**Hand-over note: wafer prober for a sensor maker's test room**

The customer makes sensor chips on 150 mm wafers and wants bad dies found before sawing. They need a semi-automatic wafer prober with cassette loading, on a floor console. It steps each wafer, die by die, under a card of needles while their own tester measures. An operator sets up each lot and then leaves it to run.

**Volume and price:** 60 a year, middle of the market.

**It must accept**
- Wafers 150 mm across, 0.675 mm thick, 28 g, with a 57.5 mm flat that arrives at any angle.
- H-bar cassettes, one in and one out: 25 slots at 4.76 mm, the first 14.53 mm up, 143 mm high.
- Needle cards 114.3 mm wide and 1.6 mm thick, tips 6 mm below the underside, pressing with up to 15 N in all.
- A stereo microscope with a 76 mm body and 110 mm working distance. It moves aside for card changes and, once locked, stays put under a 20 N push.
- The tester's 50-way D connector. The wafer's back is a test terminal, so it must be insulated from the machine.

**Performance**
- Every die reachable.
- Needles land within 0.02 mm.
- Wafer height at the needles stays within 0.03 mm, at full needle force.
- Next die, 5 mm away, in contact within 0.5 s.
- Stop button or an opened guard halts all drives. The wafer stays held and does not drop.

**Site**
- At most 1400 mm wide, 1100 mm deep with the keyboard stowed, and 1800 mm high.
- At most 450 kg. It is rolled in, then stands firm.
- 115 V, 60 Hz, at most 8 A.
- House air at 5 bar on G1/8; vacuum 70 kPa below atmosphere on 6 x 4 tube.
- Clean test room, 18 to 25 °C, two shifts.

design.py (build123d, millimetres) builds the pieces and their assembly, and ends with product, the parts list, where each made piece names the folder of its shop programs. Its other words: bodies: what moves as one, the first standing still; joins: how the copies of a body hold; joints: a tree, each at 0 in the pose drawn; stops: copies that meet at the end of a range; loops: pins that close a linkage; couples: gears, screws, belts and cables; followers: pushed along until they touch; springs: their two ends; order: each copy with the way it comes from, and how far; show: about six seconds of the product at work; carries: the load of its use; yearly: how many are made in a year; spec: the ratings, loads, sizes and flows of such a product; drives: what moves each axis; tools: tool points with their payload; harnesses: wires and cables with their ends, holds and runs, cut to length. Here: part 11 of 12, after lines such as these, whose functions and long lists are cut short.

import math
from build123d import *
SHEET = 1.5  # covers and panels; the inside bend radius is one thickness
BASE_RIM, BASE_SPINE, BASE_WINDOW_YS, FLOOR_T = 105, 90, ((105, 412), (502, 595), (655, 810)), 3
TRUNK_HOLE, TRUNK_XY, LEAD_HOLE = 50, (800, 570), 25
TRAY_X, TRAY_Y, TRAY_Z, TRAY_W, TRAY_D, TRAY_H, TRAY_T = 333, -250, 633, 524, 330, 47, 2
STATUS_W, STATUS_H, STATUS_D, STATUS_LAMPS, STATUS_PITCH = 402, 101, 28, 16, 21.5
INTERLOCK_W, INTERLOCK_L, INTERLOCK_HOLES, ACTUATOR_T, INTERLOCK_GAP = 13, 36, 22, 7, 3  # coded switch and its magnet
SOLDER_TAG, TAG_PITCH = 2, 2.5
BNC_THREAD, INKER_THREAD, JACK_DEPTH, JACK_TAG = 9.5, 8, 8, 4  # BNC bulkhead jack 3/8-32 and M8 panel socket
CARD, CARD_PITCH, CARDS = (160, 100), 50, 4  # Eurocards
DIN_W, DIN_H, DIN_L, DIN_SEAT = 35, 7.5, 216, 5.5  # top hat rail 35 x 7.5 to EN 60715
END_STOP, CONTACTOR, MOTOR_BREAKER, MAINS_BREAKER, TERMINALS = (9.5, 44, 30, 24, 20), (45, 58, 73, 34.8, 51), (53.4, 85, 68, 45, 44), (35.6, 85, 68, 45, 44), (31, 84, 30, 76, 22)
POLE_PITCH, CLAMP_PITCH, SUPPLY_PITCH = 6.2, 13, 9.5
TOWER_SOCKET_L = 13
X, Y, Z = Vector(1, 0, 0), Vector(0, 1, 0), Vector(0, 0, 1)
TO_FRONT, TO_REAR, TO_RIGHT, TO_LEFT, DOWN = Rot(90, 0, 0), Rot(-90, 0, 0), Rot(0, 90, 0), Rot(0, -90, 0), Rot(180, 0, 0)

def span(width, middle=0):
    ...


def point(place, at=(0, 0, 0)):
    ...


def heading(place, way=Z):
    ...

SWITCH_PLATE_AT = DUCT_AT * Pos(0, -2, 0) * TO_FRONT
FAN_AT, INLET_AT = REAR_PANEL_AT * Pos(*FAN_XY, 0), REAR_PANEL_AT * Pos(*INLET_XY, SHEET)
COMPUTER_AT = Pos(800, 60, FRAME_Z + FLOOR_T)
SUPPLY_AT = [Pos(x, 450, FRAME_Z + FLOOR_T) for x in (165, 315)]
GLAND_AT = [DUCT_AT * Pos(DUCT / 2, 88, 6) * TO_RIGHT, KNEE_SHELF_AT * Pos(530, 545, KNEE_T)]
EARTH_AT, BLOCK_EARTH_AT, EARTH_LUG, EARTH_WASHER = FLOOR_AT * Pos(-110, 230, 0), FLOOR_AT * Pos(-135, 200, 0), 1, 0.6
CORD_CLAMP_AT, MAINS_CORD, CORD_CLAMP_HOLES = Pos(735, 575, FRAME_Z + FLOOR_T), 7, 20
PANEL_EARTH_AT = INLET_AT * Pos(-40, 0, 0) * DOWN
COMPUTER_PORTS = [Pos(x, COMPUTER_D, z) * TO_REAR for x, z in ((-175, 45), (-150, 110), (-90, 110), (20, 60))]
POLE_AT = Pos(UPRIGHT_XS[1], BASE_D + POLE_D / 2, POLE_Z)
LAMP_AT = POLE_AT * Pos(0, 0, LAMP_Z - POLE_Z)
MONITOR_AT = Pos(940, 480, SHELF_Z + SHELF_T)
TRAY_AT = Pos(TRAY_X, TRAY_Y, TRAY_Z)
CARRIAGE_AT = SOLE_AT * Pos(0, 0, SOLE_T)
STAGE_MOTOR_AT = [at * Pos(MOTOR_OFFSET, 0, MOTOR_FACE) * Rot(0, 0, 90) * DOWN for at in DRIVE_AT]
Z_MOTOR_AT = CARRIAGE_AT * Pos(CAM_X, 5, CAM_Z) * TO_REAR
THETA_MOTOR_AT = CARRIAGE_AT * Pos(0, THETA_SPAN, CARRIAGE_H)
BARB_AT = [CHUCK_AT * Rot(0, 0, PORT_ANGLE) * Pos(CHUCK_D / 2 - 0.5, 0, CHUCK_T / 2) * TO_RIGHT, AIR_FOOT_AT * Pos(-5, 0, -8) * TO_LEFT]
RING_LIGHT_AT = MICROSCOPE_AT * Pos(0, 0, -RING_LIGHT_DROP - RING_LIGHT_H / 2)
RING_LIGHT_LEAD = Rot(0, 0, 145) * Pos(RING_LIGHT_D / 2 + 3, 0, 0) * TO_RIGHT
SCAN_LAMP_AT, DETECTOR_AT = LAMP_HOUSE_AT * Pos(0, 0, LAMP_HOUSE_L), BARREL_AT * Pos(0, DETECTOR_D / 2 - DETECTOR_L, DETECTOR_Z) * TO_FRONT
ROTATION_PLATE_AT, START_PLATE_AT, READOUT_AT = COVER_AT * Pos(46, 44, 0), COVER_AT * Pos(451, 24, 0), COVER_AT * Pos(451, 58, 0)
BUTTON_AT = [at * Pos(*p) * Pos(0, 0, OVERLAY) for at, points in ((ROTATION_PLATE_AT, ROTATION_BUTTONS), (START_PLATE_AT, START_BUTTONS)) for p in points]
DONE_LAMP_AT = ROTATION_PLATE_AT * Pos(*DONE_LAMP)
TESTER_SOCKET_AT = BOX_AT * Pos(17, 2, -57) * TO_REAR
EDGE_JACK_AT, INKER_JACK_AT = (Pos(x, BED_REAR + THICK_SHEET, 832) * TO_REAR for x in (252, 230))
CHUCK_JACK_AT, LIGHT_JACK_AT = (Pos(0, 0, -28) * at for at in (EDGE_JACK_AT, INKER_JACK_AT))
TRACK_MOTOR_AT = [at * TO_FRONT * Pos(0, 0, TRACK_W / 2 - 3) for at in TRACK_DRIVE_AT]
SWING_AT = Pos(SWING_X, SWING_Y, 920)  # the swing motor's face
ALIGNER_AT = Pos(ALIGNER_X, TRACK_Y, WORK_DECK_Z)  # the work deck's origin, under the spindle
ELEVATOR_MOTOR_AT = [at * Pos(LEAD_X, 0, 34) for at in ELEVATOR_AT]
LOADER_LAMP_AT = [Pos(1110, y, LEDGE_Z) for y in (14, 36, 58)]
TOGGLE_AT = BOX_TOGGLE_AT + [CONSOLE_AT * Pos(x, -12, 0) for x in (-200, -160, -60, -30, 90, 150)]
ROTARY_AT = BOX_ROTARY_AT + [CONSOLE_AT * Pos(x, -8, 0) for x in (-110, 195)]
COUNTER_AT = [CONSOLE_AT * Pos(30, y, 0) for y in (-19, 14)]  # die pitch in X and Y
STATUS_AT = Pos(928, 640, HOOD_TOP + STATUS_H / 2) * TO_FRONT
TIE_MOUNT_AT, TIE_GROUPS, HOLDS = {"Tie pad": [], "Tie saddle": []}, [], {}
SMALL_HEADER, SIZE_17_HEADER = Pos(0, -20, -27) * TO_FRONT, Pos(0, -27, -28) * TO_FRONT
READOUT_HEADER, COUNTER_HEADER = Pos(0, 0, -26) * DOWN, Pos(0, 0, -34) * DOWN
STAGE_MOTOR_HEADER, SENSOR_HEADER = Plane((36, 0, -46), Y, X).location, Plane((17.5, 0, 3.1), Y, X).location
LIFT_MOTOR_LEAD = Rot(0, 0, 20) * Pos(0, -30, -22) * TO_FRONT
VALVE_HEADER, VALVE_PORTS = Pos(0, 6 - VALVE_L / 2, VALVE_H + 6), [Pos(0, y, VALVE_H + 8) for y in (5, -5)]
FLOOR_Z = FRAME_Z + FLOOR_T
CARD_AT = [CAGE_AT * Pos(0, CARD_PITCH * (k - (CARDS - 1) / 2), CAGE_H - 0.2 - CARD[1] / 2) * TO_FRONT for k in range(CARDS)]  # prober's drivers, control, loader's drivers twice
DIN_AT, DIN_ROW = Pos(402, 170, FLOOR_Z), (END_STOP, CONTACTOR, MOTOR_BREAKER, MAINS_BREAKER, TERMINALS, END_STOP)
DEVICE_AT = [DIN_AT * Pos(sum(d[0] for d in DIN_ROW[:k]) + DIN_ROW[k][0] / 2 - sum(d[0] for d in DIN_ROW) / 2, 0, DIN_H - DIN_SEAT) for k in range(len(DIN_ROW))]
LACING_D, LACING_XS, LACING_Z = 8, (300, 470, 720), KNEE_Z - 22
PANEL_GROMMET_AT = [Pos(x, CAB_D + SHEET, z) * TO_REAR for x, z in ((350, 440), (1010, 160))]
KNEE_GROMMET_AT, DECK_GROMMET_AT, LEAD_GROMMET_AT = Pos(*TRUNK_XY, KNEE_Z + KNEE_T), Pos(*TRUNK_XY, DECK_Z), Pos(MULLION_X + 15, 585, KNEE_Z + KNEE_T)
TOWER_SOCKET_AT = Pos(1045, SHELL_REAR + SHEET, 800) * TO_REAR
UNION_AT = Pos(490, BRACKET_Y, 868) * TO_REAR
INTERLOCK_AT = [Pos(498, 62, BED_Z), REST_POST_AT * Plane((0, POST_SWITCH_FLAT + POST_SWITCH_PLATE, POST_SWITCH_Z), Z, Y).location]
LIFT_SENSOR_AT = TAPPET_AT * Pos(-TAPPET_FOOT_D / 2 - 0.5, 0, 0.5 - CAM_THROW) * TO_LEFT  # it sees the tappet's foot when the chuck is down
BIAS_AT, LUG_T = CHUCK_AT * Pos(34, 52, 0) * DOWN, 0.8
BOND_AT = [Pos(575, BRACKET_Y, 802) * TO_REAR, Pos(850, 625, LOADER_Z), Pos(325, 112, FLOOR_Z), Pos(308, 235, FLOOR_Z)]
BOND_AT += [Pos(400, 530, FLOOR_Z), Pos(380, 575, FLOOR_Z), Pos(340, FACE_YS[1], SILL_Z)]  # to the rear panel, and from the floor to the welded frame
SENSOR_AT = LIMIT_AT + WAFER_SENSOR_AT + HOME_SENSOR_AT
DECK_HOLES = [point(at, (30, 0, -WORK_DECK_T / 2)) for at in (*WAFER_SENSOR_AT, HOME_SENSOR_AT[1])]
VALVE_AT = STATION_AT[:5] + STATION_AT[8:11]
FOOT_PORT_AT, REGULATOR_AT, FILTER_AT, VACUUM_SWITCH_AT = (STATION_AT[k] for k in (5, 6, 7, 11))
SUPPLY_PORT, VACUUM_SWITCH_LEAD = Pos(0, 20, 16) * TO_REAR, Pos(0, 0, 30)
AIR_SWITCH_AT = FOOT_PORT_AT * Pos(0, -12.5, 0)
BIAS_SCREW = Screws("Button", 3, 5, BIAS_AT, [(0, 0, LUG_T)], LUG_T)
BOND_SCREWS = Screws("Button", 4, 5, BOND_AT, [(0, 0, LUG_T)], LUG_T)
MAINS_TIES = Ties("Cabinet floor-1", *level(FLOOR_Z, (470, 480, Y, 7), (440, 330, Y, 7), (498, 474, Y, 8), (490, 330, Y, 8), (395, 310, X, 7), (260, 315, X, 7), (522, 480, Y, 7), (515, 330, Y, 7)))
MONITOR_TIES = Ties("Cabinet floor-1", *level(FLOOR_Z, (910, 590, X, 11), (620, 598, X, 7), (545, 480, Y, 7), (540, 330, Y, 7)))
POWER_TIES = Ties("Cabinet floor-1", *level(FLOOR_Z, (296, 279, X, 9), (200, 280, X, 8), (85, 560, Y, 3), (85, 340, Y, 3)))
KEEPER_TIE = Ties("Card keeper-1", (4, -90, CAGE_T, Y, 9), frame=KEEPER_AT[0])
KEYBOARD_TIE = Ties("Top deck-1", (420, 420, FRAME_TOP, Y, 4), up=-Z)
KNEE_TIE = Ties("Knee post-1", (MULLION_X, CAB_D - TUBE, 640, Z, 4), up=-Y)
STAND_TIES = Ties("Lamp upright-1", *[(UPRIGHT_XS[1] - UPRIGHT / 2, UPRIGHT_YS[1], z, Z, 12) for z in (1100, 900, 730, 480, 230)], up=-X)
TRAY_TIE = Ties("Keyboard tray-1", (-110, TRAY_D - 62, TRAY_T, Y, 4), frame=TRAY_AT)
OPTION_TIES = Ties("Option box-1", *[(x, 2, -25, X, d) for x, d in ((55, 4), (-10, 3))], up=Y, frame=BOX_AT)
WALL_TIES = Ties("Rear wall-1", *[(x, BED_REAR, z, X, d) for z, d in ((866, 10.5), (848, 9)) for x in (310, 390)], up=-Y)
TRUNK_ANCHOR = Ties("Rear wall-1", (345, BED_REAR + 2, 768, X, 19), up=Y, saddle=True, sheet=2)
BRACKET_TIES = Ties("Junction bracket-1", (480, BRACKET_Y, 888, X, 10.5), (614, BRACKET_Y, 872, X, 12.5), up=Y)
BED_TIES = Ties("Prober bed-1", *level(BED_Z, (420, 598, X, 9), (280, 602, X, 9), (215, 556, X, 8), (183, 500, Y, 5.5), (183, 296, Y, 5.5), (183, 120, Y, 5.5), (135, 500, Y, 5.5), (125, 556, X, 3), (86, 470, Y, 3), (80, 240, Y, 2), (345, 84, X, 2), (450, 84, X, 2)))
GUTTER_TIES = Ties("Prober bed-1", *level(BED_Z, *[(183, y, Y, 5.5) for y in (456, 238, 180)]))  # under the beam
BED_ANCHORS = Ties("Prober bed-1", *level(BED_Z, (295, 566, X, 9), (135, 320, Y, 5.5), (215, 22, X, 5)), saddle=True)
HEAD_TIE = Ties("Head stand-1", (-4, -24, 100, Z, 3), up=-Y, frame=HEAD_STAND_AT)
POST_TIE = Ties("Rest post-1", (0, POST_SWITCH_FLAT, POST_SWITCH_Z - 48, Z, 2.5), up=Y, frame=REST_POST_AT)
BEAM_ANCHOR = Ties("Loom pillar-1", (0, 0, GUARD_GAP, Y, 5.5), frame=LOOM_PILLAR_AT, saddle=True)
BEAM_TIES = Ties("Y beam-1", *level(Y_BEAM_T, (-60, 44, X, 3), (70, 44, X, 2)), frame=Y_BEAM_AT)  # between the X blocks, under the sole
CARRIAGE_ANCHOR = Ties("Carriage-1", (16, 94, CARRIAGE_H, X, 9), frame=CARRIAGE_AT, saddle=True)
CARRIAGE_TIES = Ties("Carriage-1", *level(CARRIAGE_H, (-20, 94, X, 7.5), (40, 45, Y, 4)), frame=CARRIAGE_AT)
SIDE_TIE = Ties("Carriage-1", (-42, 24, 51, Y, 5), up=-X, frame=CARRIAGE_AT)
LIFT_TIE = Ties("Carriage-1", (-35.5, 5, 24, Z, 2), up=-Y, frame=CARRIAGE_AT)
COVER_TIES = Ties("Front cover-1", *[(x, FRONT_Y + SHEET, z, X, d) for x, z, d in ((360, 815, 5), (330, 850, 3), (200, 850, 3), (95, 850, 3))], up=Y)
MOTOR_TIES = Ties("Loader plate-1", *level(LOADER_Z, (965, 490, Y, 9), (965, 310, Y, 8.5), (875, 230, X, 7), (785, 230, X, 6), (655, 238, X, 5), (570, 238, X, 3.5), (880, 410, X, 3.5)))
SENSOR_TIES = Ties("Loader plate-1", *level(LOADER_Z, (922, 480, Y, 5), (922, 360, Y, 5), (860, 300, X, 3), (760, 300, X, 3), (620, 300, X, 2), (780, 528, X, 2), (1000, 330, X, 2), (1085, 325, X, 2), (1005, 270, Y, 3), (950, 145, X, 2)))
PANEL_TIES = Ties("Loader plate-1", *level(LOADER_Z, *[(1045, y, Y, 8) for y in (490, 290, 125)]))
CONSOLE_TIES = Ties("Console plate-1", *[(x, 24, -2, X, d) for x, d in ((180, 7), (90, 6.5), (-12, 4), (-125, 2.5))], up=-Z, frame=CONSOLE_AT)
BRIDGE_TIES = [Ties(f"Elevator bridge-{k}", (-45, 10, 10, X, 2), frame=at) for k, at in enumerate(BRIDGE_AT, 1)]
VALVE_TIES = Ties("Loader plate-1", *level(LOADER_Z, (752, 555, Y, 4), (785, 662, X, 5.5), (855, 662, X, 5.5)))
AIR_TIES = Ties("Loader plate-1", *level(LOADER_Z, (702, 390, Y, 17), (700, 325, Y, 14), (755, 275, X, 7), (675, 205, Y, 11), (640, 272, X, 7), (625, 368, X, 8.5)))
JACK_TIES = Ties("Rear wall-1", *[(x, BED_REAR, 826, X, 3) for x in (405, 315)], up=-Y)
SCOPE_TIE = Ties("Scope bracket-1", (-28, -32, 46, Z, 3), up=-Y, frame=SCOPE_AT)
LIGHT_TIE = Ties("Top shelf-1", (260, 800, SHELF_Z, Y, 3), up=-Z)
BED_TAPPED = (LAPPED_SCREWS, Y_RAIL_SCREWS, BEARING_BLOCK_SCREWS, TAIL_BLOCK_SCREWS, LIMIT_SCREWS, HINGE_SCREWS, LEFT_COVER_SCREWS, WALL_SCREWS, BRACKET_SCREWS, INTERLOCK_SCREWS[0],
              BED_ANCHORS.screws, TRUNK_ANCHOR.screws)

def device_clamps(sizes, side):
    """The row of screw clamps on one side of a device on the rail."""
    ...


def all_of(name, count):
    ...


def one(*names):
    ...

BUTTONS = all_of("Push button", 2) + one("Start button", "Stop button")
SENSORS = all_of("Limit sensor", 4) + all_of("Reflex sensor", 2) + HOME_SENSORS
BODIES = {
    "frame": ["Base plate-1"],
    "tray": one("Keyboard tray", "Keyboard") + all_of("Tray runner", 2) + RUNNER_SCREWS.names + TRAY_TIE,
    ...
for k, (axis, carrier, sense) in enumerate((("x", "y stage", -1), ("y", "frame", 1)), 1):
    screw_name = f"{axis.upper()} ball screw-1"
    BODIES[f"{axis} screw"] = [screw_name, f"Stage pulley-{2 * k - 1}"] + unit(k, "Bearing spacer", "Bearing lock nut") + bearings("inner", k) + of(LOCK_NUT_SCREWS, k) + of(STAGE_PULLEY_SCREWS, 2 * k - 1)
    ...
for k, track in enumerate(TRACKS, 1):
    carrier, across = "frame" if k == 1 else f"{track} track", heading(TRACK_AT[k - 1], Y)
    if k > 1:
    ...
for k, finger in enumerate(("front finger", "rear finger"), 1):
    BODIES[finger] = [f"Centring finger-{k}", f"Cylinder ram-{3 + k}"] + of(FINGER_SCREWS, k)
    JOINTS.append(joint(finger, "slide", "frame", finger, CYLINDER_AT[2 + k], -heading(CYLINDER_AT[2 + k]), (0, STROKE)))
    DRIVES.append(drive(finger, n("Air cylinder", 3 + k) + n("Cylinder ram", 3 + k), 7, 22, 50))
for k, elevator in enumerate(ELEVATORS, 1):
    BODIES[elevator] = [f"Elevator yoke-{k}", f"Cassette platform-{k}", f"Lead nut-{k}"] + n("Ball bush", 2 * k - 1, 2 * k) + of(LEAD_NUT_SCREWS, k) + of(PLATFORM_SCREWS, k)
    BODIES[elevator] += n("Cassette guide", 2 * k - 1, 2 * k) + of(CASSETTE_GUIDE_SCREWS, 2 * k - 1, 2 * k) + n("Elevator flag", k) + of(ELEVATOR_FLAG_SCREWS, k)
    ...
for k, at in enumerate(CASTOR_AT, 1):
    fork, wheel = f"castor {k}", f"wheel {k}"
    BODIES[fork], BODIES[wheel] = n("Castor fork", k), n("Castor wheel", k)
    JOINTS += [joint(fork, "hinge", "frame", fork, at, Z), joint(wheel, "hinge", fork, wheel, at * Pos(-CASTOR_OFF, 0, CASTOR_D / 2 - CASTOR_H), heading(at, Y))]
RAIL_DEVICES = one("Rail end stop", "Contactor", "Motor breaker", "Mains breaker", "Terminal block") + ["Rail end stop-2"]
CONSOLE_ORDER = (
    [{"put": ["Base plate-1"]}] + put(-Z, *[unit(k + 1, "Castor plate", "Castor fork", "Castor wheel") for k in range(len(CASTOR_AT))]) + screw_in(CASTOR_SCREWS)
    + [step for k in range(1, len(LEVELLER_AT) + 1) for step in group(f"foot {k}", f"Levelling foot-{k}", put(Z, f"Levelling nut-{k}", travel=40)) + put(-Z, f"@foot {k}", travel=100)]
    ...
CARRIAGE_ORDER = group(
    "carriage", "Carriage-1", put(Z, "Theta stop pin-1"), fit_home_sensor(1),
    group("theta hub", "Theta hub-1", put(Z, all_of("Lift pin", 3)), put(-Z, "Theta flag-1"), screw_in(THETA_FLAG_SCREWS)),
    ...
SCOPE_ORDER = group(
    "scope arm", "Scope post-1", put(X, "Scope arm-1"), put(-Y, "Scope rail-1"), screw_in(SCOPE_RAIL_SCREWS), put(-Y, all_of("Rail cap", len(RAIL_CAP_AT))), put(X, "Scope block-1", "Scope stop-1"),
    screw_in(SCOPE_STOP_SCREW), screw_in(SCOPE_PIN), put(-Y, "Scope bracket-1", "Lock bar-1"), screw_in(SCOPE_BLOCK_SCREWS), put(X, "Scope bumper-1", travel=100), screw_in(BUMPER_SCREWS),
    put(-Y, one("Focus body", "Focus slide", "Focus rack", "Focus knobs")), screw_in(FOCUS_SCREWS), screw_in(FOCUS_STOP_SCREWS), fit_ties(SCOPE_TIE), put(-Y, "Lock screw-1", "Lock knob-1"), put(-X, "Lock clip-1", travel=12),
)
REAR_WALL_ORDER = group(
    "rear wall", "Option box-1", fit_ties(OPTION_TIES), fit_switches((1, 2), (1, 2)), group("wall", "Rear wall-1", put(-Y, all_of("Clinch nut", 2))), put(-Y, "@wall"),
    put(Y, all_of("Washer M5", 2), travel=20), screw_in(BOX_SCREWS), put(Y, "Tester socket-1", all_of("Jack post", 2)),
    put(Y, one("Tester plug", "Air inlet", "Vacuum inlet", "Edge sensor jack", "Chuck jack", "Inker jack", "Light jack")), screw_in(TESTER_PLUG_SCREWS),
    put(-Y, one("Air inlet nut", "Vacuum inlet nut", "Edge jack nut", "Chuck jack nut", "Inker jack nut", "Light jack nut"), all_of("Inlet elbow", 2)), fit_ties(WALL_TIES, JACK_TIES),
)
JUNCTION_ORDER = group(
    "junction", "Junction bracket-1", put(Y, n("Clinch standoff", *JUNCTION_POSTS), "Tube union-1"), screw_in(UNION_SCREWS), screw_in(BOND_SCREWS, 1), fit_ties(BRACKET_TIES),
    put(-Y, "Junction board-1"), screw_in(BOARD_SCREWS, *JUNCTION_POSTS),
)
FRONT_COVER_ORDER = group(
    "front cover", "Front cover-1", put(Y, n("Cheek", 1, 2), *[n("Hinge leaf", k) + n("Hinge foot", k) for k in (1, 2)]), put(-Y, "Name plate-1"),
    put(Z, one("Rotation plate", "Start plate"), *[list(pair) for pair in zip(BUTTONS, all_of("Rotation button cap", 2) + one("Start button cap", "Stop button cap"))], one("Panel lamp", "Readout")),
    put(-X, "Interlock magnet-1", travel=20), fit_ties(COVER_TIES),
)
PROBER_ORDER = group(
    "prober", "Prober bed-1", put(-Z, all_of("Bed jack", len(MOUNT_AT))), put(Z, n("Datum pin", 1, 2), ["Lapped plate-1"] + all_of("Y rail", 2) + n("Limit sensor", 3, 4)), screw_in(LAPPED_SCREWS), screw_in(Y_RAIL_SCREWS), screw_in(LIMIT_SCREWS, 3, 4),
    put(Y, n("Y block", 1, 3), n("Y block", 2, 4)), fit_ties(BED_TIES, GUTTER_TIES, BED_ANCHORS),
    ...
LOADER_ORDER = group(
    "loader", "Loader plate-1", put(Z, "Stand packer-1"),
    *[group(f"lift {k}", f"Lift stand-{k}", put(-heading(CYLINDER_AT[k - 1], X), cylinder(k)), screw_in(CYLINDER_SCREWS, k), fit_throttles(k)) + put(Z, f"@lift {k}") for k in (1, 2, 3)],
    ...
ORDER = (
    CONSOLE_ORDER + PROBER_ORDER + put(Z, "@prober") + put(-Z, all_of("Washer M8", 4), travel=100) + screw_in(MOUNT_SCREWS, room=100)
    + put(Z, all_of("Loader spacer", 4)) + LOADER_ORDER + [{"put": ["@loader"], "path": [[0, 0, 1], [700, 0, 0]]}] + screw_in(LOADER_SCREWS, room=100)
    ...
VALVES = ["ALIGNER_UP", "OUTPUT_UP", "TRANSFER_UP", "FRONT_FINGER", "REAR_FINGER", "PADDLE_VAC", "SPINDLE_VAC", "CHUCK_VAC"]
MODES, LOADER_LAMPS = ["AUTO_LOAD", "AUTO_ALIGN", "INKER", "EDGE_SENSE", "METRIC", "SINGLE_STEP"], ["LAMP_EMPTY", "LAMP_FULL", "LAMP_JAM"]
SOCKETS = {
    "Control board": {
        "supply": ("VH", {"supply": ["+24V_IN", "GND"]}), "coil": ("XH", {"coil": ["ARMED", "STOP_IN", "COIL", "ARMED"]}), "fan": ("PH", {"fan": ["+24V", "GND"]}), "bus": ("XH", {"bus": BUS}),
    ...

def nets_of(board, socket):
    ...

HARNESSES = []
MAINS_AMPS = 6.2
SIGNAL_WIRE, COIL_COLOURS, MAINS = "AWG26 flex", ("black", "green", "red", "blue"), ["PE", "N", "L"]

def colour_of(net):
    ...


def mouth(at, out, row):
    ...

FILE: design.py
class Harness:
    """Ends, holds, runs, wires and cables of one harness. Each end lists its nets from pin 1 onward."""

    def __init__(self, name, after):
        self.ends, self.holds, self.runs, self.wires, self.cables, self.pins = {}, {}, [], [], [], {}
        HARNESSES.append({"name": name, "after": after, "ends": self.ends, "holds": self.holds, "runs": self.runs, "wires": self.wires, "cables": self.cables})

    def plug(self, name, board, socket):
        """A plug on a board; its units are known by their own names, and all of them by the plug's."""
        piece = board.rpartition("-")[0]
        self.ends[name] = {"board": board, "ref": f"J{list(SOCKETS[piece]).index(socket) + 1}", "keyed": "label on the plug"}
        numbers = iter(range(1, 100))
        for unit_name, nets in SOCKETS[piece][socket][1].items():
            self.pins[name, unit_name] = [(net, name, str(next(numbers))) for net in nets]
        self.pins[name] = [(net, name, str(k)) for k, net in enumerate(nets_of(piece, socket), 1)]

    def end(self, name, on, by, place, nets=(), **more):
        self.ends[name] = {"on": on, "by": by, "at": point(place), "out": heading(place), "row": heading(place, X), **more}
        self.pins[name] = [(net, name, str(k)) for k, net in enumerate(nets, 1)]

    def clamps(self, name, on, by, place, nets, spots):
        """Single terminals at spots (x, y) of a face."""
        self.end(name, on, by, place * Pos(*[sum(values) / len(spots) for values in zip(*spots)]), nets, pins={str(k): point(place, (x, y, 0)) for k, (x, y) in enumerate(spots, 1)})

    def lug(self, name, on, size, place, out, net="PE"):
        self.end(name, on, f"ring M{size}", mouth(point(place), out, heading(place)), [net])

    def breakout(self, name, at, along):
        self.holds[name] = {"at": at, "along": along}

    def laced(self, name, k, y, along, d):
        self.holds[name] = {"tie": f"Lacing rod-{k}", "at": (LACING_XS[k - 1], y, LACING_Z - (LACING_D + d) / 2), "along": along}

    def run(self, *via, **more):
        self.holds.update({stop: HOLDS[stop] for stop in via if isinstance(stop, str) and stop in HOLDS})
        self.runs.append({"via": list(via), **more})

    def pairs(self, first, second):
        return [(net if net == other else f"{net}>{other}", a, i, b, j, colour_of(net)) for (net, a, i), (other, b, j) in zip(self.pins[first], self.pins[second])]

    def wire(self, first, second, size=SIGNAL_WIRE, amps=0.1):
        self.wires += [[net, f"{a}.{i}", f"{b}.{j}", f"{size} {colour}", amps * (net != "PE")] for net, a, i, b, j, colour in self.pairs(first, second)]

    def cable(self, first, second, kind, amps, colours=(), **more):
        pairs = self.pairs(first, second)
        cores = [[net, i, j, colours[k] if colours else colour, amps * (net != "PE")] for k, (net, _, i, _, j, colour) in enumerate(pairs)]
        self.cables.append({"kind": kind, "from": pairs[0][1], "to": pairs[0][3], "cores": cores, **more})

    def unit(self, plug, name, on, by, place, size=SIGNAL_WIRE, amps=0.05, **more):
        """An end on a bought unit, wired pin for pin to its part of a plug."""
        self.end(name, on, by, place, [net for net, _, _ in self.pins[plug, name]], **more)
        self.wire((plug, name), name, size, amps)

    def feed(self, name, pins, amps):
        """Wires to an end from pins of several others."""
        self.pins[name, "feed"] = pins
        self.wire((name, "feed"), name, amps=amps)

    def sensor(self, plug, name, k):
        self.unit(plug, name, SENSORS[k - 1], "JST PH 3", SENSOR_AT[k - 1] * SENSOR_HEADER, keyed="length of the branch")

    def toggle(self, plug, name, k):
        self.unit(plug, name, f"Toggle switch-{k}", "solder", TOGGLE_AT[k - 1] * mouth((0, 0, -18), -Z, Y), pitch=4.7)

    def rotary(self, plug, name, k):
        self.unit(plug, name, f"Rotary switch-{k}", "solder", ROTARY_AT[k - 1] * Pos(0, 0, -20) * DOWN, pitch=2.5)

    def lamp(self, plug, name, k, place):
        self.unit(plug, name, f"Panel lamp-{k}", "lead", place * Pos(0, 0, -12) * DOWN, pitch=2)

    def hose(self, name, first, start, second, finish, d=4):
        self.end(f"{name} from", first, "fitting", start)
        self.end(name, second, "fitting", finish)
        self.cables.append({"kind": {4: "clear PU hose 4x2.5", 6: "clear PU hose 6x4"}[d], "d": d, "from": f"{name} from", "to": name})


# The terminal block's poles from the left: 0 V, spare, earth, neutral, line. Each supply's: line, neutral, earth, three minus, three plus.
BLOCK_TOP = DEVICE_AT[4] * Pos(0, 0, DIN_SEAT + TERMINALS[2])
SUPPLY_TERMINALS = [at * Pos(0, -100, 23) * TO_FRONT for at in SUPPLY_AT]
BARB_TIP, ASLANT = Pos(0, 0, 9), (X + Y).normalized()


def block_row(loom, name, row, pole, nets):
    loom.clamps(name, "Terminal block-1", "ferrule", BLOCK_TOP, nets, [(POLE_PITCH * (pole + k - 2), CLAMP_PITCH * (row - 2.5)) for k in range(len(nets))])


def supply_row(loom, name, k, nets, terminals):
    loom.clamps(name, ("Motor supply-1", "Logic supply-1")[k], "ferrule", SUPPLY_TERMINALS[k] * Pos(0, 2, 3), nets, [(SUPPLY_PITCH * (t - 5), 0) for t in terminals])


def device_row(loom, name, k, side, nets, xs):
    loom.clamps(name, RAIL_DEVICES[k], "ferrule", DEVICE_AT[k] * device_clamps(DIN_ROW[k], side), nets, [(x, 0) for x in xs])

def wire_mains():
    poles, size, amps = span(MAINS_BREAKER[0] / 2), "1.0 mm2 600 V", MAINS_AMPS
    loom = Harness("Mains inlet", "@rear panel")
    loom.clamps("inlet", "Mains inlet-1", "spade 4.8", INLET_AT * Pos(0, 0, -31) * DOWN, ["N_IN", "L_IN"], [(-7, 12), (7, 12)])
    loom.lug("stud", "Earth stud-3", 5, BLOCK_EARTH_AT * Pos(0, 0, FLOOR_T), X)
    device_row(loom, "breaker", 3, 1, ["N_IN", "L_IN"], poles)
    block_row(loom, "block", 5, 2, ["PE"])
    loom.run("inlet", 175, MAINS_TIES[0], 160, MAINS_TIES[1], 125, "breaker")
    loom.run("stud", 65, MAINS_TIES[0])
    loom.run(MAINS_TIES[1], 160, "block")
    loom.wire("inlet", "breaker", size, amps)
    loom.wire("stud", "block", size)

    loom = Harness("Incoming earth", "@rear panel")
    loom.end("inlet", "Mains inlet-1", "spade 4.8", INLET_AT * Pos(0, 12, -31) * DOWN, ["PE"])
    loom.lug("stud", "Earth stud-1", 5, EARTH_AT * Pos(0, 0, FLOOR_T), X)
    loom.run("inlet", 190, (505, 555, 160), "stud")
    loom.wire("inlet", "stud", "1.5 mm2")

    loom = Harness("Rear panel earth", "@rear panel")
    loom.lug("panel", "Earth stud-2", 5, PANEL_EARTH_AT * Pos(0, 0, SHEET), -Z)
    loom.lug("floor", BOND_SCREWS.names[4], 4, BOND_AT[4], Y)
    loom.run("panel", 210, (452, 605, 150), (412, 572, 125), "floor")
    loom.wire("floor", "panel", "1.5 mm2")

    loom = Harness("Frame earth", BOND_SCREWS.names[6])
    loom.lug("floor", BOND_SCREWS.names[5], 4, BOND_AT[5], -X)
    loom.lug("sill", BOND_SCREWS.names[6], 4, BOND_AT[6], -Y)
    loom.run("floor", 68, "sill")
    loom.wire("floor", "sill", "2.5 mm2")

    loom = Harness("Supply feeds", "Terminal block-1")
    for k, name in enumerate(("motor", "logic")):
        block_row(loom, f"{name} feed", 1 + k, 2, MAINS)
        supply_row(loom, name, k, MAINS, (3, 2, 1))
        loom.wire(f"{name} feed", name, size, (3.2, 1)[k])
    loom.run("motor feed", 275, (450, 230, 195), MAINS_TIES[4], 140, MAINS_TIES[5], 170, (160, 295, 112), "motor")
    loom.run("logic feed", 260, (455, 235, 185), MAINS_TIES[4])
    loom.run(MAINS_TIES[4], 145, (310, 300, 115), "logic")

    loom = Harness("Computer cord", "@cabinet")
    block_row(loom, "block", 4, 2, MAINS)
    loom.end("plug", "Computer-1", "C13", COMPUTER_AT * COMPUTER_PORTS[0], MAINS)
    loom.run("block", 230, (495, 250, 190), MAINS_TIES[7], 155, MAINS_TIES[6], 215, (575, 590, 135), "plug")
    loom.cable("block", "plug", "3x1.0 mains cable", 1.3)


def wire_mains_switch():
    """The cable hangs in a loop in the knee space."""
    loom, line, load = Harness("Switch cable", "Gland nut-1"), ["N_LINE", "L_LINE"], ["N", "L"]
    loom.clamps("switch", "Mains switch-1", "spade 4.8", SWITCH_PLATE_AT * Pos(0, 0, -26) * DOWN, line + load, [(x, y) for y in span(12) for x in span(11)])
    device_row(loom, "breaker", 3, -1, line, span(MAINS_BREAKER[0] / 2))
    block_row(loom, "block", 5, 3, load)
    loom.ends.update({"upper": {"by": "strip", "at": point(GLAND_AT[0], (0, 0, -14)), "along": -X}, "lower": {"by": "strip", "at": (490, 300, FLOOR_Z + 8), "along": -Y}})
    loom.holds.update({f"gland {k}": {"by": f"Cable gland-{k}", "at": point(at, (0, 0, 10)), "along": heading(at)} for k, at in enumerate(GLAND_AT, 1)})
    loom.run("switch", 130, (645, 70, 668), (632, 118, 672), "upper")  # long enough to draw the switch out in front
    loom.run("upper", 24, "gland 1", 765, (724, 140, 624), (738, 210, 574), (770, 290, 549), (792, 360, 558), (775, 410, 587), (699, 460, 608), (589, 515, 594), "gland 2", 470, (515, 545, 200), MAINS_TIES[2], 155, MAINS_TIES[3], 30, "lower")
    loom.run("lower", 285, (505, 200, 105), (500, 115, 110), (450, 100, 125), "breaker")
    loom.run("lower", 125, "block")
    loom.pins.update({name: [(net, name, str(k)) for k, net in enumerate(line + load, 1)] for name in ("upper", "lower")})
    loom.pins["switched"] = loom.pins["lower"][2:]
    loom.cable("upper", "lower", "4x1.0 mains cable", MAINS_AMPS, ("grey", "black", "blue", "brown"), d=8)
    for ends in (("switch", "upper"), ("lower", "breaker"), ("switched", "block")):
        loom.wire(*ends, "1.0 mm2", MAINS_AMPS)


def wire_card_cage():
    cards, heavy = ["Driver board-1", "Control board-1", "Driver board-2", "Driver board-3"], "2.5 mm2"
    loom = Harness("Low voltage", KEEPER_TIE[0])
    supply_row(loom, "motor plus", 0, ["VM_RAW"], (8,))
    supply_row(loom, "motor minus", 0, ["GND"], (5,))
    supply_row(loom, "logic", 1, ["+24V_IN", "GND"], (7, 6))
    device_row(loom, "contactor", 1, 1, ["VM_RAW"], (0,))
    device_row(loom, "coil plus", 1, 1, ["ARMED", "STOP_IN"], (-18, 18))
    device_row(loom, "coil minus", 1, -1, ["COIL", "ARMED"], (-18, 18))
    block_row(loom, "minus", 5, 0, ["GND"])
    loom.run("motor plus", 90, (175, 305, 112), POWER_TIES[1], 105, POWER_TIES[0], 115, "contactor")
    loom.run("motor minus", 105, (158, 300, 110), POWER_TIES[1])
    loom.run(POWER_TIES[0], 220, (440, 235, 160), "minus")
    loom.run(POWER_TIES[1], 205, (120, 285, 170), KEEPER_TIE[0], cover="ties")
    loom.wire("motor plus", "contactor", heavy, 10)
    loom.wire("motor minus", "minus", heavy, 10)
    for k, (to_pole, to_block, to_card, amps) in enumerate(((120, 295, 205, 5), (130, 275, 90, 2), (150, 265, 45, 3)), 1):
        block_row(loom, f"return {k}", k + 1, 0, ["GND"])
        device_row(loom, f"pole {k}", 2, 1, ["VM_IN"], ((k - 2) * MOTOR_BREAKER[0] / 3,))
        loom.pins[f"feed {k}"] = loom.pins[f"pole {k}"] + loom.pins[f"return {k}"]
        loom.run(POWER_TIES[0], to_pole, f"pole {k}")
        loom.plug(f"driver {k}", f"Driver board-{k}", "supply")
        loom.run(POWER_TIES[0], to_block, (435, 235, 195 - 6 * k), f"return {k}")
        loom.run(KEEPER_TIE[0], to_card, f"driver {k}")
        loom.wire(f"feed {k}", f"driver {k}", "AWG18", amps)
    for name in ("supply", "coil", "fan"):
        loom.plug(name, cards[1], name)
    loom.run("logic", 170, (290, 290, 115), POWER_TIES[1])
    loom.run(KEEPER_TIE[0], 145, "supply")
    loom.wire("logic", "supply", "AWG18", 3)
    loom.run(KEEPER_TIE[0], 165, (135, 160, 250), "coil")
    loom.run(POWER_TIES[0], 110, "coil plus")
    loom.run(POWER_TIES[0], 250, (325, 250, 125), (312, 190, 150), (318, 115, 150), "coil minus")
    loom.pins["coil ends"] = loom.pins["coil plus"] + loom.pins["coil minus"]
    loom.wire("coil", "coil ends", "AWG22", 0.13)
    loom.end("fan motor", "Fan-1", "lead", FAN_AT * Pos(57, 40, -25) * DOWN, ["+24V", "GND"], pitch=1.5)
    loom.run("fan", 180, (145, 160, 260), KEEPER_TIE[0])
    loom.run(KEEPER_TIE[0], 220, POWER_TIES[3], 230, POWER_TIES[2], 380, "fan motor")
    loom.wire("fan", "fan motor", "AWG24", 0.13)

    loom = Harness("Breaker link", "Terminal block-1")
    device_row(loom, "breaker", 2, -1, ["VM_FUSED"], (0,))
    device_row(loom, "contactor", 1, -1, ["VM_FUSED"], (0,))
    loom.run("breaker", 92, (367, 100, 132), "contactor")
    loom.wire("breaker", "contactor", heavy, 10)
    loom = Harness("Earthing link", "Terminal block-1")
    block_row(loom, "minus", 0, 0, ["PE"])
    block_row(loom, "earth", 0, 2, ["PE"])
    loom.run("minus", 54, (463, 137, 158), "earth")
    loom.wire("minus", "earth", "1.0 mm2")

    loom = Harness("Card bus", KEEPER_TIE[0])
    for card in cards:
        loom.plug(card, card, "bus")
    for k, (first, second) in enumerate(zip(cards, cards[1:])):
        loom.run(first, 90, point(CARD_AT[k], (-22, 82, 4 - CARD_PITCH / 2)), second, cover="twisted")
        loom.wire(first, second)

    loom = Harness("Serial line", "@cabinet")
    loom.plug("card", cards[1], "serial")
    loom.end("port", "Computer-1", "D-sub 9", COMPUTER_AT * COMPUTER_PORTS[2])
    loom.pins["port"] = [(net, "port", pin) for net, pin in (("RS_TX", "2"), ("RS_RX", "3"), ("GND", "5"))]
    loom.laced("first rod", 1, 130, ASLANT, 4)
    loom.laced("second rod", 2, 330, ASLANT, 4)
    loom.laced("third rod", 3, 500, Y, 4)
    loom.run("card", 335, "first rod", 275, "second rod", 330, "third rod", 340, (705, 570, 280), "port")
    loom.cable("card", "port", "3x0.14 screened cable", 0.05, ("white", "brown", "green"))


def wire_trunks():
    motor_cable = "4x0.75 screened cable"
    loom = Harness("Prober trunk", "@rear panel")
    for name, board, socket in (("drivers", "Driver board-1", "motors"), ("control", "Control board-1", "prober"), ("motors", "Junction board-1", "motors"), ("link", "Junction board-1", "link")):
        loom.plug(name, board, socket)
    loom.lug("floor", BOND_SCREWS.names[2], 4, BOND_AT[2], Y)
    loom.lug("bed", BOND_SCREWS.names[0], 4, BOND_AT[0], -X)
    loom.breakout("cage", (262, 110, 360), Z)
    loom.breakout("prober", (455, 712, 770), Vector(4, 3, 0).normalized())
    loom.laced("front tie", 1, 260, Y, 19)
    loom.laced("rear tie", 1, 440, Y, 19)
    loom.run("drivers", 160, "cage")
    loom.run("control", 155, "cage")
    loom.run("floor", 305, (318, 120, 220), "cage")
    loom.run("cage", 210, "front tie", 190, "rear tie", 710, point(PANEL_GROMMET_AT[0]), (330, 745, 540), (250, 715, 680), TRUNK_ANCHOR[0], 120, "prober", cover="braid")
    loom.run("prober", 155, (520, 745, 805), "motors")
    loom.run("prober", 245, (570, 745, 800), "link")
    loom.run("prober", 150, (510, 700, 790), (535, 660, 800), "bed")
    for k, amps in enumerate((2, 2, 1, 0.2), 1):
        loom.cable(("drivers", f"M{k}"), ("motors", f"M{k}"), motor_cable, amps)
    loom.cable("control", "link", "6x0.34 screened cable", 0.8, ("red", "black", "white", "brown", "yellow", "green"))
    loom.wire("floor", "bed", "2.5 mm2")

    loom = Harness("Loader trunk", "@loader")
    for name, board, socket in (("tracks", "Driver board-2", "motors"), ("lifts", "Driver board-3", "motors"), ("control", "Control board-1", "loader")):
        loom.plug(name, board, socket)
    for name in ("track drivers", "lift drivers", "link"):
        loom.plug(name, "Loader board-1", name)
    loom.lug("floor", BOND_SCREWS.names[3], 4, BOND_AT[3], -Y)
    loom.lug("plate", BOND_SCREWS.names[1], 4, BOND_AT[1], -X)
    loom.breakout("cage", (300, 200, 360), Vector(3, 0, 4).normalized())
    loom.breakout("loader", (*TRUNK_XY, 790), Z)
    loom.laced("left tie", 2, 215, ASLANT, 18)
    loom.laced("right tie", 3, 330, ASLANT, 18)
    loom.run("tracks", 165, "cage")
    loom.run("lifts", 165, "cage")
    loom.run("control", 185, "cage")
    loom.run("floor", 315, (310, 200, 220), (280, 200, 310), "cage")
    loom.run("cage", 230, "left tie", 290, "right tie", 645, (785, 490, 400), point(KNEE_GROMMET_AT), point(DECK_GROMMET_AT), "loader", cover="braid")
    loom.run("loader", 190, (846, 578, 855), "track drivers")
    loom.run("loader", 215, (846, 595, 865), "lift drivers")
    loom.run("loader", 245, (846, 612, 875), "link")
    loom.run("loader", 145, (808, 605, 825), (818, 622, 775), "plate")
    for k in range(1, 8):
        driver, socket, channel, amps = ("tracks", "track drivers", k, 0.67) if k < 5 else ("lifts", "lift drivers", k - 4, 1.3)
        loom.cable((driver, f"M{channel}"), (socket, f"M{k}"), "4x0.25 screened cable", amps)
    loom.cable("control", "link", "6x0.34 screened cable", 1, ("red", "black", "white", "brown", "yellow", "green"))
    loom.wire("floor", "plate", "2.5 mm2")


def wire_shelf():
    loom = Harness("Shelf leads", "Monitor case-1")
    block_row(loom, "block", 3, 2, MAINS)
    for name, by, x, nets in (("cord", "C13", 25, MAINS), ("video", "mould", -25, ())):
        loom.end(name, "Monitor case-1", by, MONITOR_AT * Pos(x, 384, 50) * TO_REAR, nets)
    loom.holds["clamp"] = {"by": "Cord clamp-1", "at": point(CORD_CLAMP_AT, (0, 0, 6)), "along": X}
    loom.end("port", "Computer-1", "D-sub 9", COMPUTER_AT * COMPUTER_PORTS[3])
    loom.end("tower", "Lamp base-1", "screw", LAMP_AT * Pos(0, 0, 20) * DOWN, ["+24V", "TOWER"], pitch=5, fitted_in_place=True)
    loom.end("socket", "Tower socket-1", "M12 4", TOWER_SOCKET_AT * Pos(0, 0, TOWER_SOCKET_L), ["+24V", "TOWER"])
    loom.run("cord", 300, (995, 975, 1235), STAND_TIES[0], 210, STAND_TIES[1], 180, STAND_TIES[2], 260, STAND_TIES[3], 260, STAND_TIES[4], 455, (1030, 780, 135), point(PANEL_GROMMET_AT[1]), MONITOR_TIES[0])
    loom.run("video", 325, (950, 955, 1235), STAND_TIES[0])
    loom.run(MONITOR_TIES[0], 215, (835, 600, 135), "port")
    loom.run(MONITOR_TIES[0], 180, "clamp", 122, MONITOR_TIES[1], 160, MONITOR_TIES[2], 155, MONITOR_TIES[3], 255, (515, 225, 195), "block")
    loom.run("tower", 840, point(POLE_AT, (0, 0, 300)), point(POLE_AT), (1070, 925, 790), STAND_TIES[2])
    loom.run(STAND_TIES[2], 245, (1048, 850, 690), (1045, 790, 780), "socket")
    loom.cable("block", "cord", "3x1.0 mains cable", 0.7, d=MAINS_CORD)
    loom.cable("tower", "socket", "2x0.34 cable", 0.2)
    loom.cables.append({"kind": "video cable", "d": 6, "from": "video", "to": "port", "amps": 0.1})

    loom = Harness("Keyboard lead", "Keyboard-1")
    loom.end("keyboard", "Keyboard-1", "mould", TRAY_AT * Pos(-110, 231, 8) * TO_REAR)
    loom.end("port", "Computer-1", "USB-A", COMPUTER_AT * COMPUTER_PORTS[1])
    loom.run("keyboard", 37, TRAY_TIE[0], 540, point(TRAY_AT, (-110, TRAY_D, TRAY_H - 6)), (330, 250, 610), KEYBOARD_TIE[0], 235, KNEE_TIE[0], 570, point(LEAD_GROMMET_AT), (520, 590, 300), "port")
    loom.cables.append({"kind": "USB cable", "d": 4, "from": "keyboard", "to": "port", "amps": 0.1})


def wire_bed():
    loom, ties = Harness("Bed loom", "@front cover"), BED_TIES
    for name in ("stage", "limits", "front"):
        loom.plug(name, "Junction board-1", name)
    for k in (1, 2):
        loom.unit("stage", f"M{k}", f"Stage motor-{k}", "JST XH 4", STAGE_MOTOR_AT[k - 1] * STAGE_MOTOR_HEADER, "AWG22 flex", 2)
    for k, name in enumerate(("X_MIN", "X_MAX", "Y_MIN", "Y_MAX"), 1):
        loom.sensor("limits", name, k)
    for k, name in enumerate(("TURN_LEFT", "TURN_RIGHT", "START", "STOP"), 1):
        loom.unit("front", name, BUTTONS[k - 1], "solder", BUTTON_AT[k - 1] * Pos(0, 0, -27) * DOWN, amps=0.35, pitch=2.5 if name == "START" else 6)
    loom.lamp("front", "DONE", 1, DONE_LAMP_AT)
    loom.unit("front", "READOUT", "Readout-1", "JST PH 4", READOUT_AT * READOUT_HEADER, amps=0.2)
    for k, name in enumerate(("INTERLOCK", "PLATEN"), 1):
        loom.unit("front", name, f"Interlock switch-{k}", "lead", INTERLOCK_AT[k - 1] * mouth((-INTERLOCK_W / 2, 0, 6), -X, Y), amps=0.35, pitch=1.1)
    loom.run(ties[5], 150, (165, 105, 810), (140, 132, 850), POST_TIE[0], 45, "PLATEN")
    plus, signal, ground = loom.pins["front", "SCAN"]
    for name, on, at, net in (("SCAN_LAMP", "Scanner lamp-1", SCAN_LAMP_AT, "+24V"), ("SCAN", "Scanner detector-1", DETECTOR_AT, "SCAN")):
        loom.end(name, on, "solder", at * Pos(0, 0, SOLDER_TAG), [net, "GND"], pitch=TAG_PITCH)
    loom.feed("SCAN_LAMP", [plus, ground], 0.02)
    loom.feed("SCAN", [signal, loom.pins["SCAN_LAMP"][1]], 0.01)
    loom.run("stage", 105, ties[0])
    loom.run("limits", 160, (520, 595, 805), ties[0])
    loom.run("front", 190, (535, 588, 805), ties[0])
    loom.run(ties[0], 170, ties[1], 90, ties[2], 75, ties[3], 44, GUTTER_TIES[0], 160, ties[4], 58, GUTTER_TIES[1], 58, GUTTER_TIES[2], 60, ties[5], 120, BED_ANCHORS[2], cover="ties")
    loom.run(ties[1], 150, (238, 595, 850), (215, 588, 885), "M2")
    # To the beam, in a loop that stands before it
    loom.run(ties[2], 125, (160, 552, 803), ties[6], 190, BED_ANCHORS[1])
    loom.run(BED_ANCHORS[1], 273, (135, 230, 830), BEAM_ANCHOR[0], cover="braid")
    loom.run(BEAM_ANCHOR[0], 190, (150, 420, 895), (205, 455, 912), "M1")
    loom.run(BEAM_ANCHOR[0], 205, (138, 372, 845), (162, 362, 813), (204, 362, 813), (236, 362, 818.5), BEAM_TIES[0], 130, BEAM_TIES[1], 46, "X_MAX", cover="ties")
    loom.run(BEAM_TIES[0], 62, (280, 369, 820), "X_MIN")
    loom.run(ties[2], 95, ties[7], 110, ties[8], 240, ties[9], 50, "Y_MIN")
    loom.run(ties[8], 78, (76, 455, 792), "Y_MAX")
    loom.run(ties[5], 195, (230, 89, 792), (290, 90, 792), ties[10], 110, ties[11], 50, "INTERLOCK")
    loom.run(ties[5], 200, (235, 65, 805), (268, 30, 840), HEAD_TIE[0], 57, (283, 25, 922), "SCAN_LAMP")
    loom.run(HEAD_TIE[0], 76, (300, 26, 905), (328, 18, 913), "SCAN")
    # To the front cover, along its hinges
    loom.run(BED_ANCHORS[2], 190, COVER_TIES[0], cover="braid")
    loom.run(COVER_TIES[0], 115, "START")
    loom.run(COVER_TIES[0], 145, "STOP")
    loom.run(COVER_TIES[0], 140, "READOUT")
    loom.run(COVER_TIES[0], 90, (378, 0, 835), COVER_TIES[1], 135, COVER_TIES[2], 110, COVER_TIES[3], 100, "TURN_LEFT")
    loom.run(COVER_TIES[3], 80, "TURN_RIGHT")
    loom.run(COVER_TIES[3], 100, "DONE")

    loom = Harness("Option box", "@junction")
    loom.plug("options", "Junction board-1", "options")
    for k, (toggle, rotary) in enumerate((("OPTION_A", "DELAY"), ("OPTION_B", "OVERTRAVEL")), 1):
        loom.toggle("options", toggle, k)
        loom.rotary("options", rotary, k)
    loom.run("options", 95, OPTION_TIES[0], 70, OPTION_TIES[1], 75, (310, 692, 822), "DELAY")
    loom.run(OPTION_TIES[1], 55, (329, 692, 825), "OPTION_A")
    loom.run(OPTION_TIES[0], 60, (385, 692, 826), "OPTION_B")
    loom.run(OPTION_TIES[0], 60, (396, 692, 824), "OVERTRAVEL")
    loom.run("options", 95, (445, 657, 830), JACK_TIES[0], 92, JACK_TIES[1], cover="sleeve")
    for name, jack, at, amps, length in (("EDGE", "Edge sensor jack-1", EDGE_JACK_AT, 0.01, 75), ("INK", "Inker jack-1", INKER_JACK_AT, 0.3, 100)):
        loom.unit("options", name, jack, "solder", at * Pos(0, 0, -JACK_DEPTH - JACK_TAG) * DOWN, amps=amps, pitch=4)
        loom.run(JACK_TIES[1], length, name, cover="twisted")
    loom.end("LIGHT", "Light jack-1", "solder", LIGHT_JACK_AT * Pos(0, 0, -JACK_DEPTH - JACK_TAG) * DOWN, ["+24V", "GND"], pitch=4)
    loom.feed("LIGHT", [loom.pins["INK"][0], loom.pins["EDGE"][1]], 0.13)
    loom.run(JACK_TIES[1], 108, "LIGHT", cover="twisted")

    loom = Harness("Ring light lead", "Monitor case-1")
    loom.end("light", "Ring light-1", "lead", RING_LIGHT_AT * RING_LIGHT_LEAD, pitch=1.1)
    loom.end("plug", "Light jack-1", "M8 3", LIGHT_JACK_AT * Pos(0, 0, 10))
    loom.run("light", 135, (78, 385, 1058), SCOPE_TIE[0], 470, (170, 620, 1045), LIGHT_TIE[0], 520, (245, 850, 1000), "plug")
    loom.cables.append({"kind": "2x0.14 grey flex cable", "d": 3, "from": "plug", "to": "light", "cores": [["+24V", "1", "1", "brown", 0.13], ["GND", "3", "2", "blue", 0.13]]})


def wire_carriage():
    """Wires and two tubes reach the carriage in a free loop behind the beam."""
    loom, ties = Harness("Carriage loom", HEAD_TIE[0]), CARRIAGE_TIES
    loom.plug("plug", "Junction board-1", "carriage")
    loom.unit("plug", "M3", "Lift motor-1", "lead", Z_MOTOR_AT * LIFT_MOTOR_LEAD, "AWG24 flex", 1, pitch=1.5)
    loom.unit("plug", "M4", "Theta motor-1", "solder", THETA_MOTOR_AT * mouth((-9.5, 6, 2), Z, Y), amps=0.2, pitch=2)
    loom.sensor("plug", "THETA_HOME", 7)
    loom.unit("plug", "Z_DOWN", "Lift sensor-1", "lead", LIFT_SENSOR_AT * Pos(0, 0, 20), pitch=1.1)
    # The chuck's measuring lead is coaxial, from a jack of its own. The tester guards the screen, which is cut back on the carriage, a short tail from the lug.
    loom.end("jack", "Chuck jack-1", "solder", CHUCK_JACK_AT * Pos(0, 0, -JACK_DEPTH - JACK_TAG) * DOWN, ["CHUCK", "GUARD"], pitch=4)
    loom.ends["tail"] = {"by": "strip", "at": point(CARRIAGE_AT, (-4, 93, 79)), "along": (Z - X).normalized(), "body": "x stage"}
    loom.pins["tail"] = [(net, "tail", number) for net, _, number in loom.pins["jack"]]
    loom.lug("CHUCK", BIAS_SCREW.names[0], 3, BIAS_AT, Y, "CHUCK")
    loom.cable("jack", "tail", "coax RG178", 1, ("white", "bare"), d=1.8)
    loom.wire("tail", "CHUCK", "AWG22 flex", 1)
    for k, (name, y) in enumerate(zip(("vacuum", "air"), span(11))):
        loom.hose(name, "Tube union-1", UNION_AT * Pos(-12, y, 5) * TO_LEFT, f"Hose barb-{k + 1}", BARB_AT[k] * BARB_TIP)
    loom.run("plug", 165, (490, 605, 860), (440, 635, 864), WALL_TIES[3])
    loom.run("vacuum from", 100, WALL_TIES[3])
    loom.run("air from", 95, WALL_TIES[3])
    loom.run(WALL_TIES[3], 155, WALL_TIES[2], 170, (252, 610, 825), BED_ANCHORS[0], 440, (430, 555, 820), (475, 490, 860), (430, 425, 900), CARRIAGE_ANCHOR[0], cover="braid")
    loom.run(CARRIAGE_ANCHOR[0], 37, ties[0], 105, (255, 410, 925), "vacuum")
    loom.run(ties[0], 95, (278, 390, 893), SIDE_TIE[0], 88, (280, 300, 882), "air")
    loom.run(ties[0], 41, "THETA_HOME")
    loom.run(ties[0], 60, (300, 395, 912), "M4")
    loom.run("jack", 120, (250, 600, 805), BED_ANCHORS[0])
    loom.run(CARRIAGE_ANCHOR[0], 23, "tail", 95, (325, 425, 925), (358, 412, 928), "CHUCK")
    loom.run(CARRIAGE_ANCHOR[0], 100, (322, 402, 906), (345, 394, 904), ties[1], 80, (378, 322, 906), "M3")
    loom.run(SIDE_TIE[0], 50, (285, 318, 878), LIFT_TIE[0], 28, "Z_DOWN")


def wire_tester():
    nets = nets_of("Junction board", "tester")
    loom = Harness("Tester ribbon", "@junction")
    loom.plug("board", "Junction board-1", "tester")
    loom.ends["board"]["exit"] = -X
    loom.end("socket", "Tester socket-1", "mould", TESTER_SOCKET_AT * Pos(0, 0, -10) * DOWN, nets)
    loom.run("board", 152, (372, 622, 838), (372, 622, 805), "socket", dressed=True)
    loom.cable("board", "socket", f"blue ribbon {len(nets)}-way", 0.5, ["blue"] * len(nets))

    loom = Harness("Tester cable", "Keyboard-1")
    loom.end("plug", "Tester socket-1", "D-sub 50", TESTER_SOCKET_AT * Pos(0, 0, 78), drawn="Tester plug-1")
    loom.ends["tester"] = {"by": "open", "at": (400, 1000, 600), "out": Z}
    loom.run("plug", 375, "tester")
    loom.cables.append({"kind": "grey screened data cable", "d": 13, "from": "plug", "to": "tester", "amps": 1})


def wire_loader_motors():
    loom, ties = Harness("Loader motors", "@transfer arm"), MOTOR_TIES
    for name in ("tracks", "lifts"):
        loom.plug(name, "Loader board-1", name)
    for k, (motor, at) in enumerate(zip(all_of("Track motor", 3) + one("Spindle motor"), TRACK_MOTOR_AT + [ALIGNER_AT]), 1):
        loom.unit("tracks", f"M{k}", motor, "JST PH 4", at * SMALL_HEADER, "AWG24 flex", 0.67, keyed="length of the branch")
    for k, (motor, at) in enumerate(zip(one("Swing motor") + all_of("Elevator motor", 2), [SWING_AT] + ELEVATOR_MOTOR_AT), 5):
        loom.unit("lifts", f"M{k}", motor, "JST PH 4", at * SIZE_17_HEADER, "AWG24 flex", 1.3, keyed="length of the branch")
    loom.run("tracks", 95, ties[0], 190, ties[1], 135, ties[2], 95, ties[3], 135, ties[4], 90, ties[5], 175, (528, 262, 840), "M5")
    loom.run("lifts", 110, ties[0])
    loom.run(ties[0], 135, ties[6], 105, "M7")
    loom.run(ties[1], 195, (985, 240, 768), (1030, 205, 764), "M6")
    loom.run(ties[1], 195, "M1")
    loom.run(ties[2], 150, "M3")
    loom.run(ties[3], 160, "M2")
    loom.run(ties[4], 190, (612, 160, 840), "M4")


def wire_loader_sensors():
    loom, ties = Harness("Loader sensors", "@transfer arm"), SENSOR_TIES
    loom.plug("plug", "Loader board-1", "sensors")
    for k, name in zip((5, 6, 8, 9, 10, 11, 12), SOCKETS["Loader board"]["sensors"][1]):
        loom.sensor("plug", name, k)
    flat, crossing, swing = ((hole - Z * 25, hole) for hole in DECK_HOLES)
    loom.run("plug", 95, ties[0], 125, ties[1], 100, ties[2], 105, ties[3], 145, ties[4], 220, *swing, "SWING_HOME")
    loom.run(ties[3], 210, *flat, "FLAT")
    loom.run(ties[0], 110, (880, 428, 762), "OUTPUT_HOME")
    loom.run(ties[1], 135, ties[8], 160, ties[9], 215, *crossing, "CROSSING")
    loom.run(ties[8], 130, "INPUT_HOME")
    loom.run("plug", 165, (850, 532, 770), ties[5])
    loom.run(ties[1], 100, ties[6], 90, ties[7])
    # A sleeved lead runs up the back of each elevator.
    loom.run(ties[5], 315, (752, 522, 775), (742, 513, 830), (742, 513, 990), BRIDGE_TIES[1][0], 55, (800, 480, 1014), "OUTPUT_CASSETTE", cover="sleeve")
    loom.run(ties[7], 330, (1125, 300, 800), (1140, 278, 925), (1138, 272, 1000), BRIDGE_TIES[0][0], 50, (1100, 225, 1014), "INPUT_CASSETTE", cover="sleeve")


def wire_loader_console():
    loom, ties = Harness("Loader console", "@loader shell"), CONSOLE_TIES
    for name in ("switches", "counters"):
        loom.plug(name, "Loader board-1", name)
    for k, name in enumerate(MODES, 3):
        loom.toggle("switches", name, k)
    for k, name in enumerate(("WAFER_SIZE", "FLAT_ANGLE"), 3):
        loom.rotary("switches", name, k)
    for k, name in enumerate(LOADER_LAMPS, 2):
        loom.lamp("switches", name, k, LOADER_LAMP_AT[k - 2])
    for k, name in enumerate(("PITCH_X", "PITCH_Y"), 1):
        loom.unit("counters", name, f"Pitch counter-{k}", "JST PH 9", COUNTER_AT[k - 1] * COUNTER_HEADER, keyed="label on the plug")
    loom.run("switches", 90, PANEL_TIES[0], 210, PANEL_TIES[1], 170, PANEL_TIES[2], 170, (1025, 72, 830), ties[0], 95, ties[1], 115, (836, 66, 872), ties[2], 120, ties[3], 110, (620, 25, 850), "AUTO_LOAD", cover="ties")
    loom.run("counters", 95, PANEL_TIES[0])
    for tie, length, x, name in ((3, 80, 655, "AUTO_ALIGN"), (2, 125, 710, "WAFER_SIZE"), (2, 90, 755, "INKER"), (2, 75, 778, "EDGE_SENSE"), (0, 120, 910, "METRIC"), (0, 80, 960, "SINGLE_STEP"), (0, 75, 985, "FLAT_ANGLE")):
        loom.run(ties[tie], length, (x, 30, 852), name)
    loom.run(ties[1], 120, (860, 25, 830), "PITCH_X")
    loom.run(ties[1], 105, (858, 48, 832), "PITCH_Y")
    for length, name in zip((215, 200, 190), LOADER_LAMPS):
        loom.run(PANEL_TIES[2], length, name)

    loom = Harness("Status lead", "@hood")
    loom.plug("loader", "Loader board-1", "status")
    loom.plug("panel", "Status board-1", "status")
    loom.run("loader", 230, point(STATUS_AT, (0, -STATUS_H / 2 - 10, -14)), "panel", cover="sleeve")
    loom.wire("loader", "panel", amps=0.2)

    loom = Harness("Tower lead", "@loader back")
    loom.plug("plug", "Loader board-1", "tower")
    loom.unit("plug", "TOWER", "Tower socket-1", "lead", TOWER_SOCKET_AT * Pos(0, 0, -9) * DOWN, "AWG24", 0.2, pitch=3.5)
    loom.run("plug", 34, "TOWER")


def wire_valves():
    loom, ties = Harness("Valves", "@manifold"), VALVE_TIES
    loom.plug("plug", "Loader board-1", "valves")
    loom.unit("plug", "VACUUM_OK", "Vacuum switch-1", "lead", VACUUM_SWITCH_AT * VACUUM_SWITCH_LEAD, pitch=1.1)
    loom.run("plug", 90, ties[2], 75, ties[1], 130, ties[0])
    loom.run(ties[1], 110, "VACUUM_OK")
    loom.unit("plug", "AIR_OK", "Air switch-1", "lead", AIR_SWITCH_AT * VACUUM_SWITCH_LEAD, pitch=1.1)
    loom.run(ties[0], 120, (730, 540, 830), "AIR_OK")
    for k, (name, valve, length) in enumerate(zip(VALVES, all_of("Air valve", 5) + all_of("Vacuum valve", 3), (160, 140, 125, 110, 95, 125, 115, 110))):
        loom.unit("plug", name, valve, "JST PH 4" if k > 4 else "JST PH 3", VALVE_AT[k] * VALVE_HEADER, amps=0.1, keyed="number on the plug")
        loom.run(ties[k > 4], length, *[(733, 542, 815)] * (k < 4), point(VALVE_AT[k] * VALVE_HEADER, (7, 0, 16)), name)
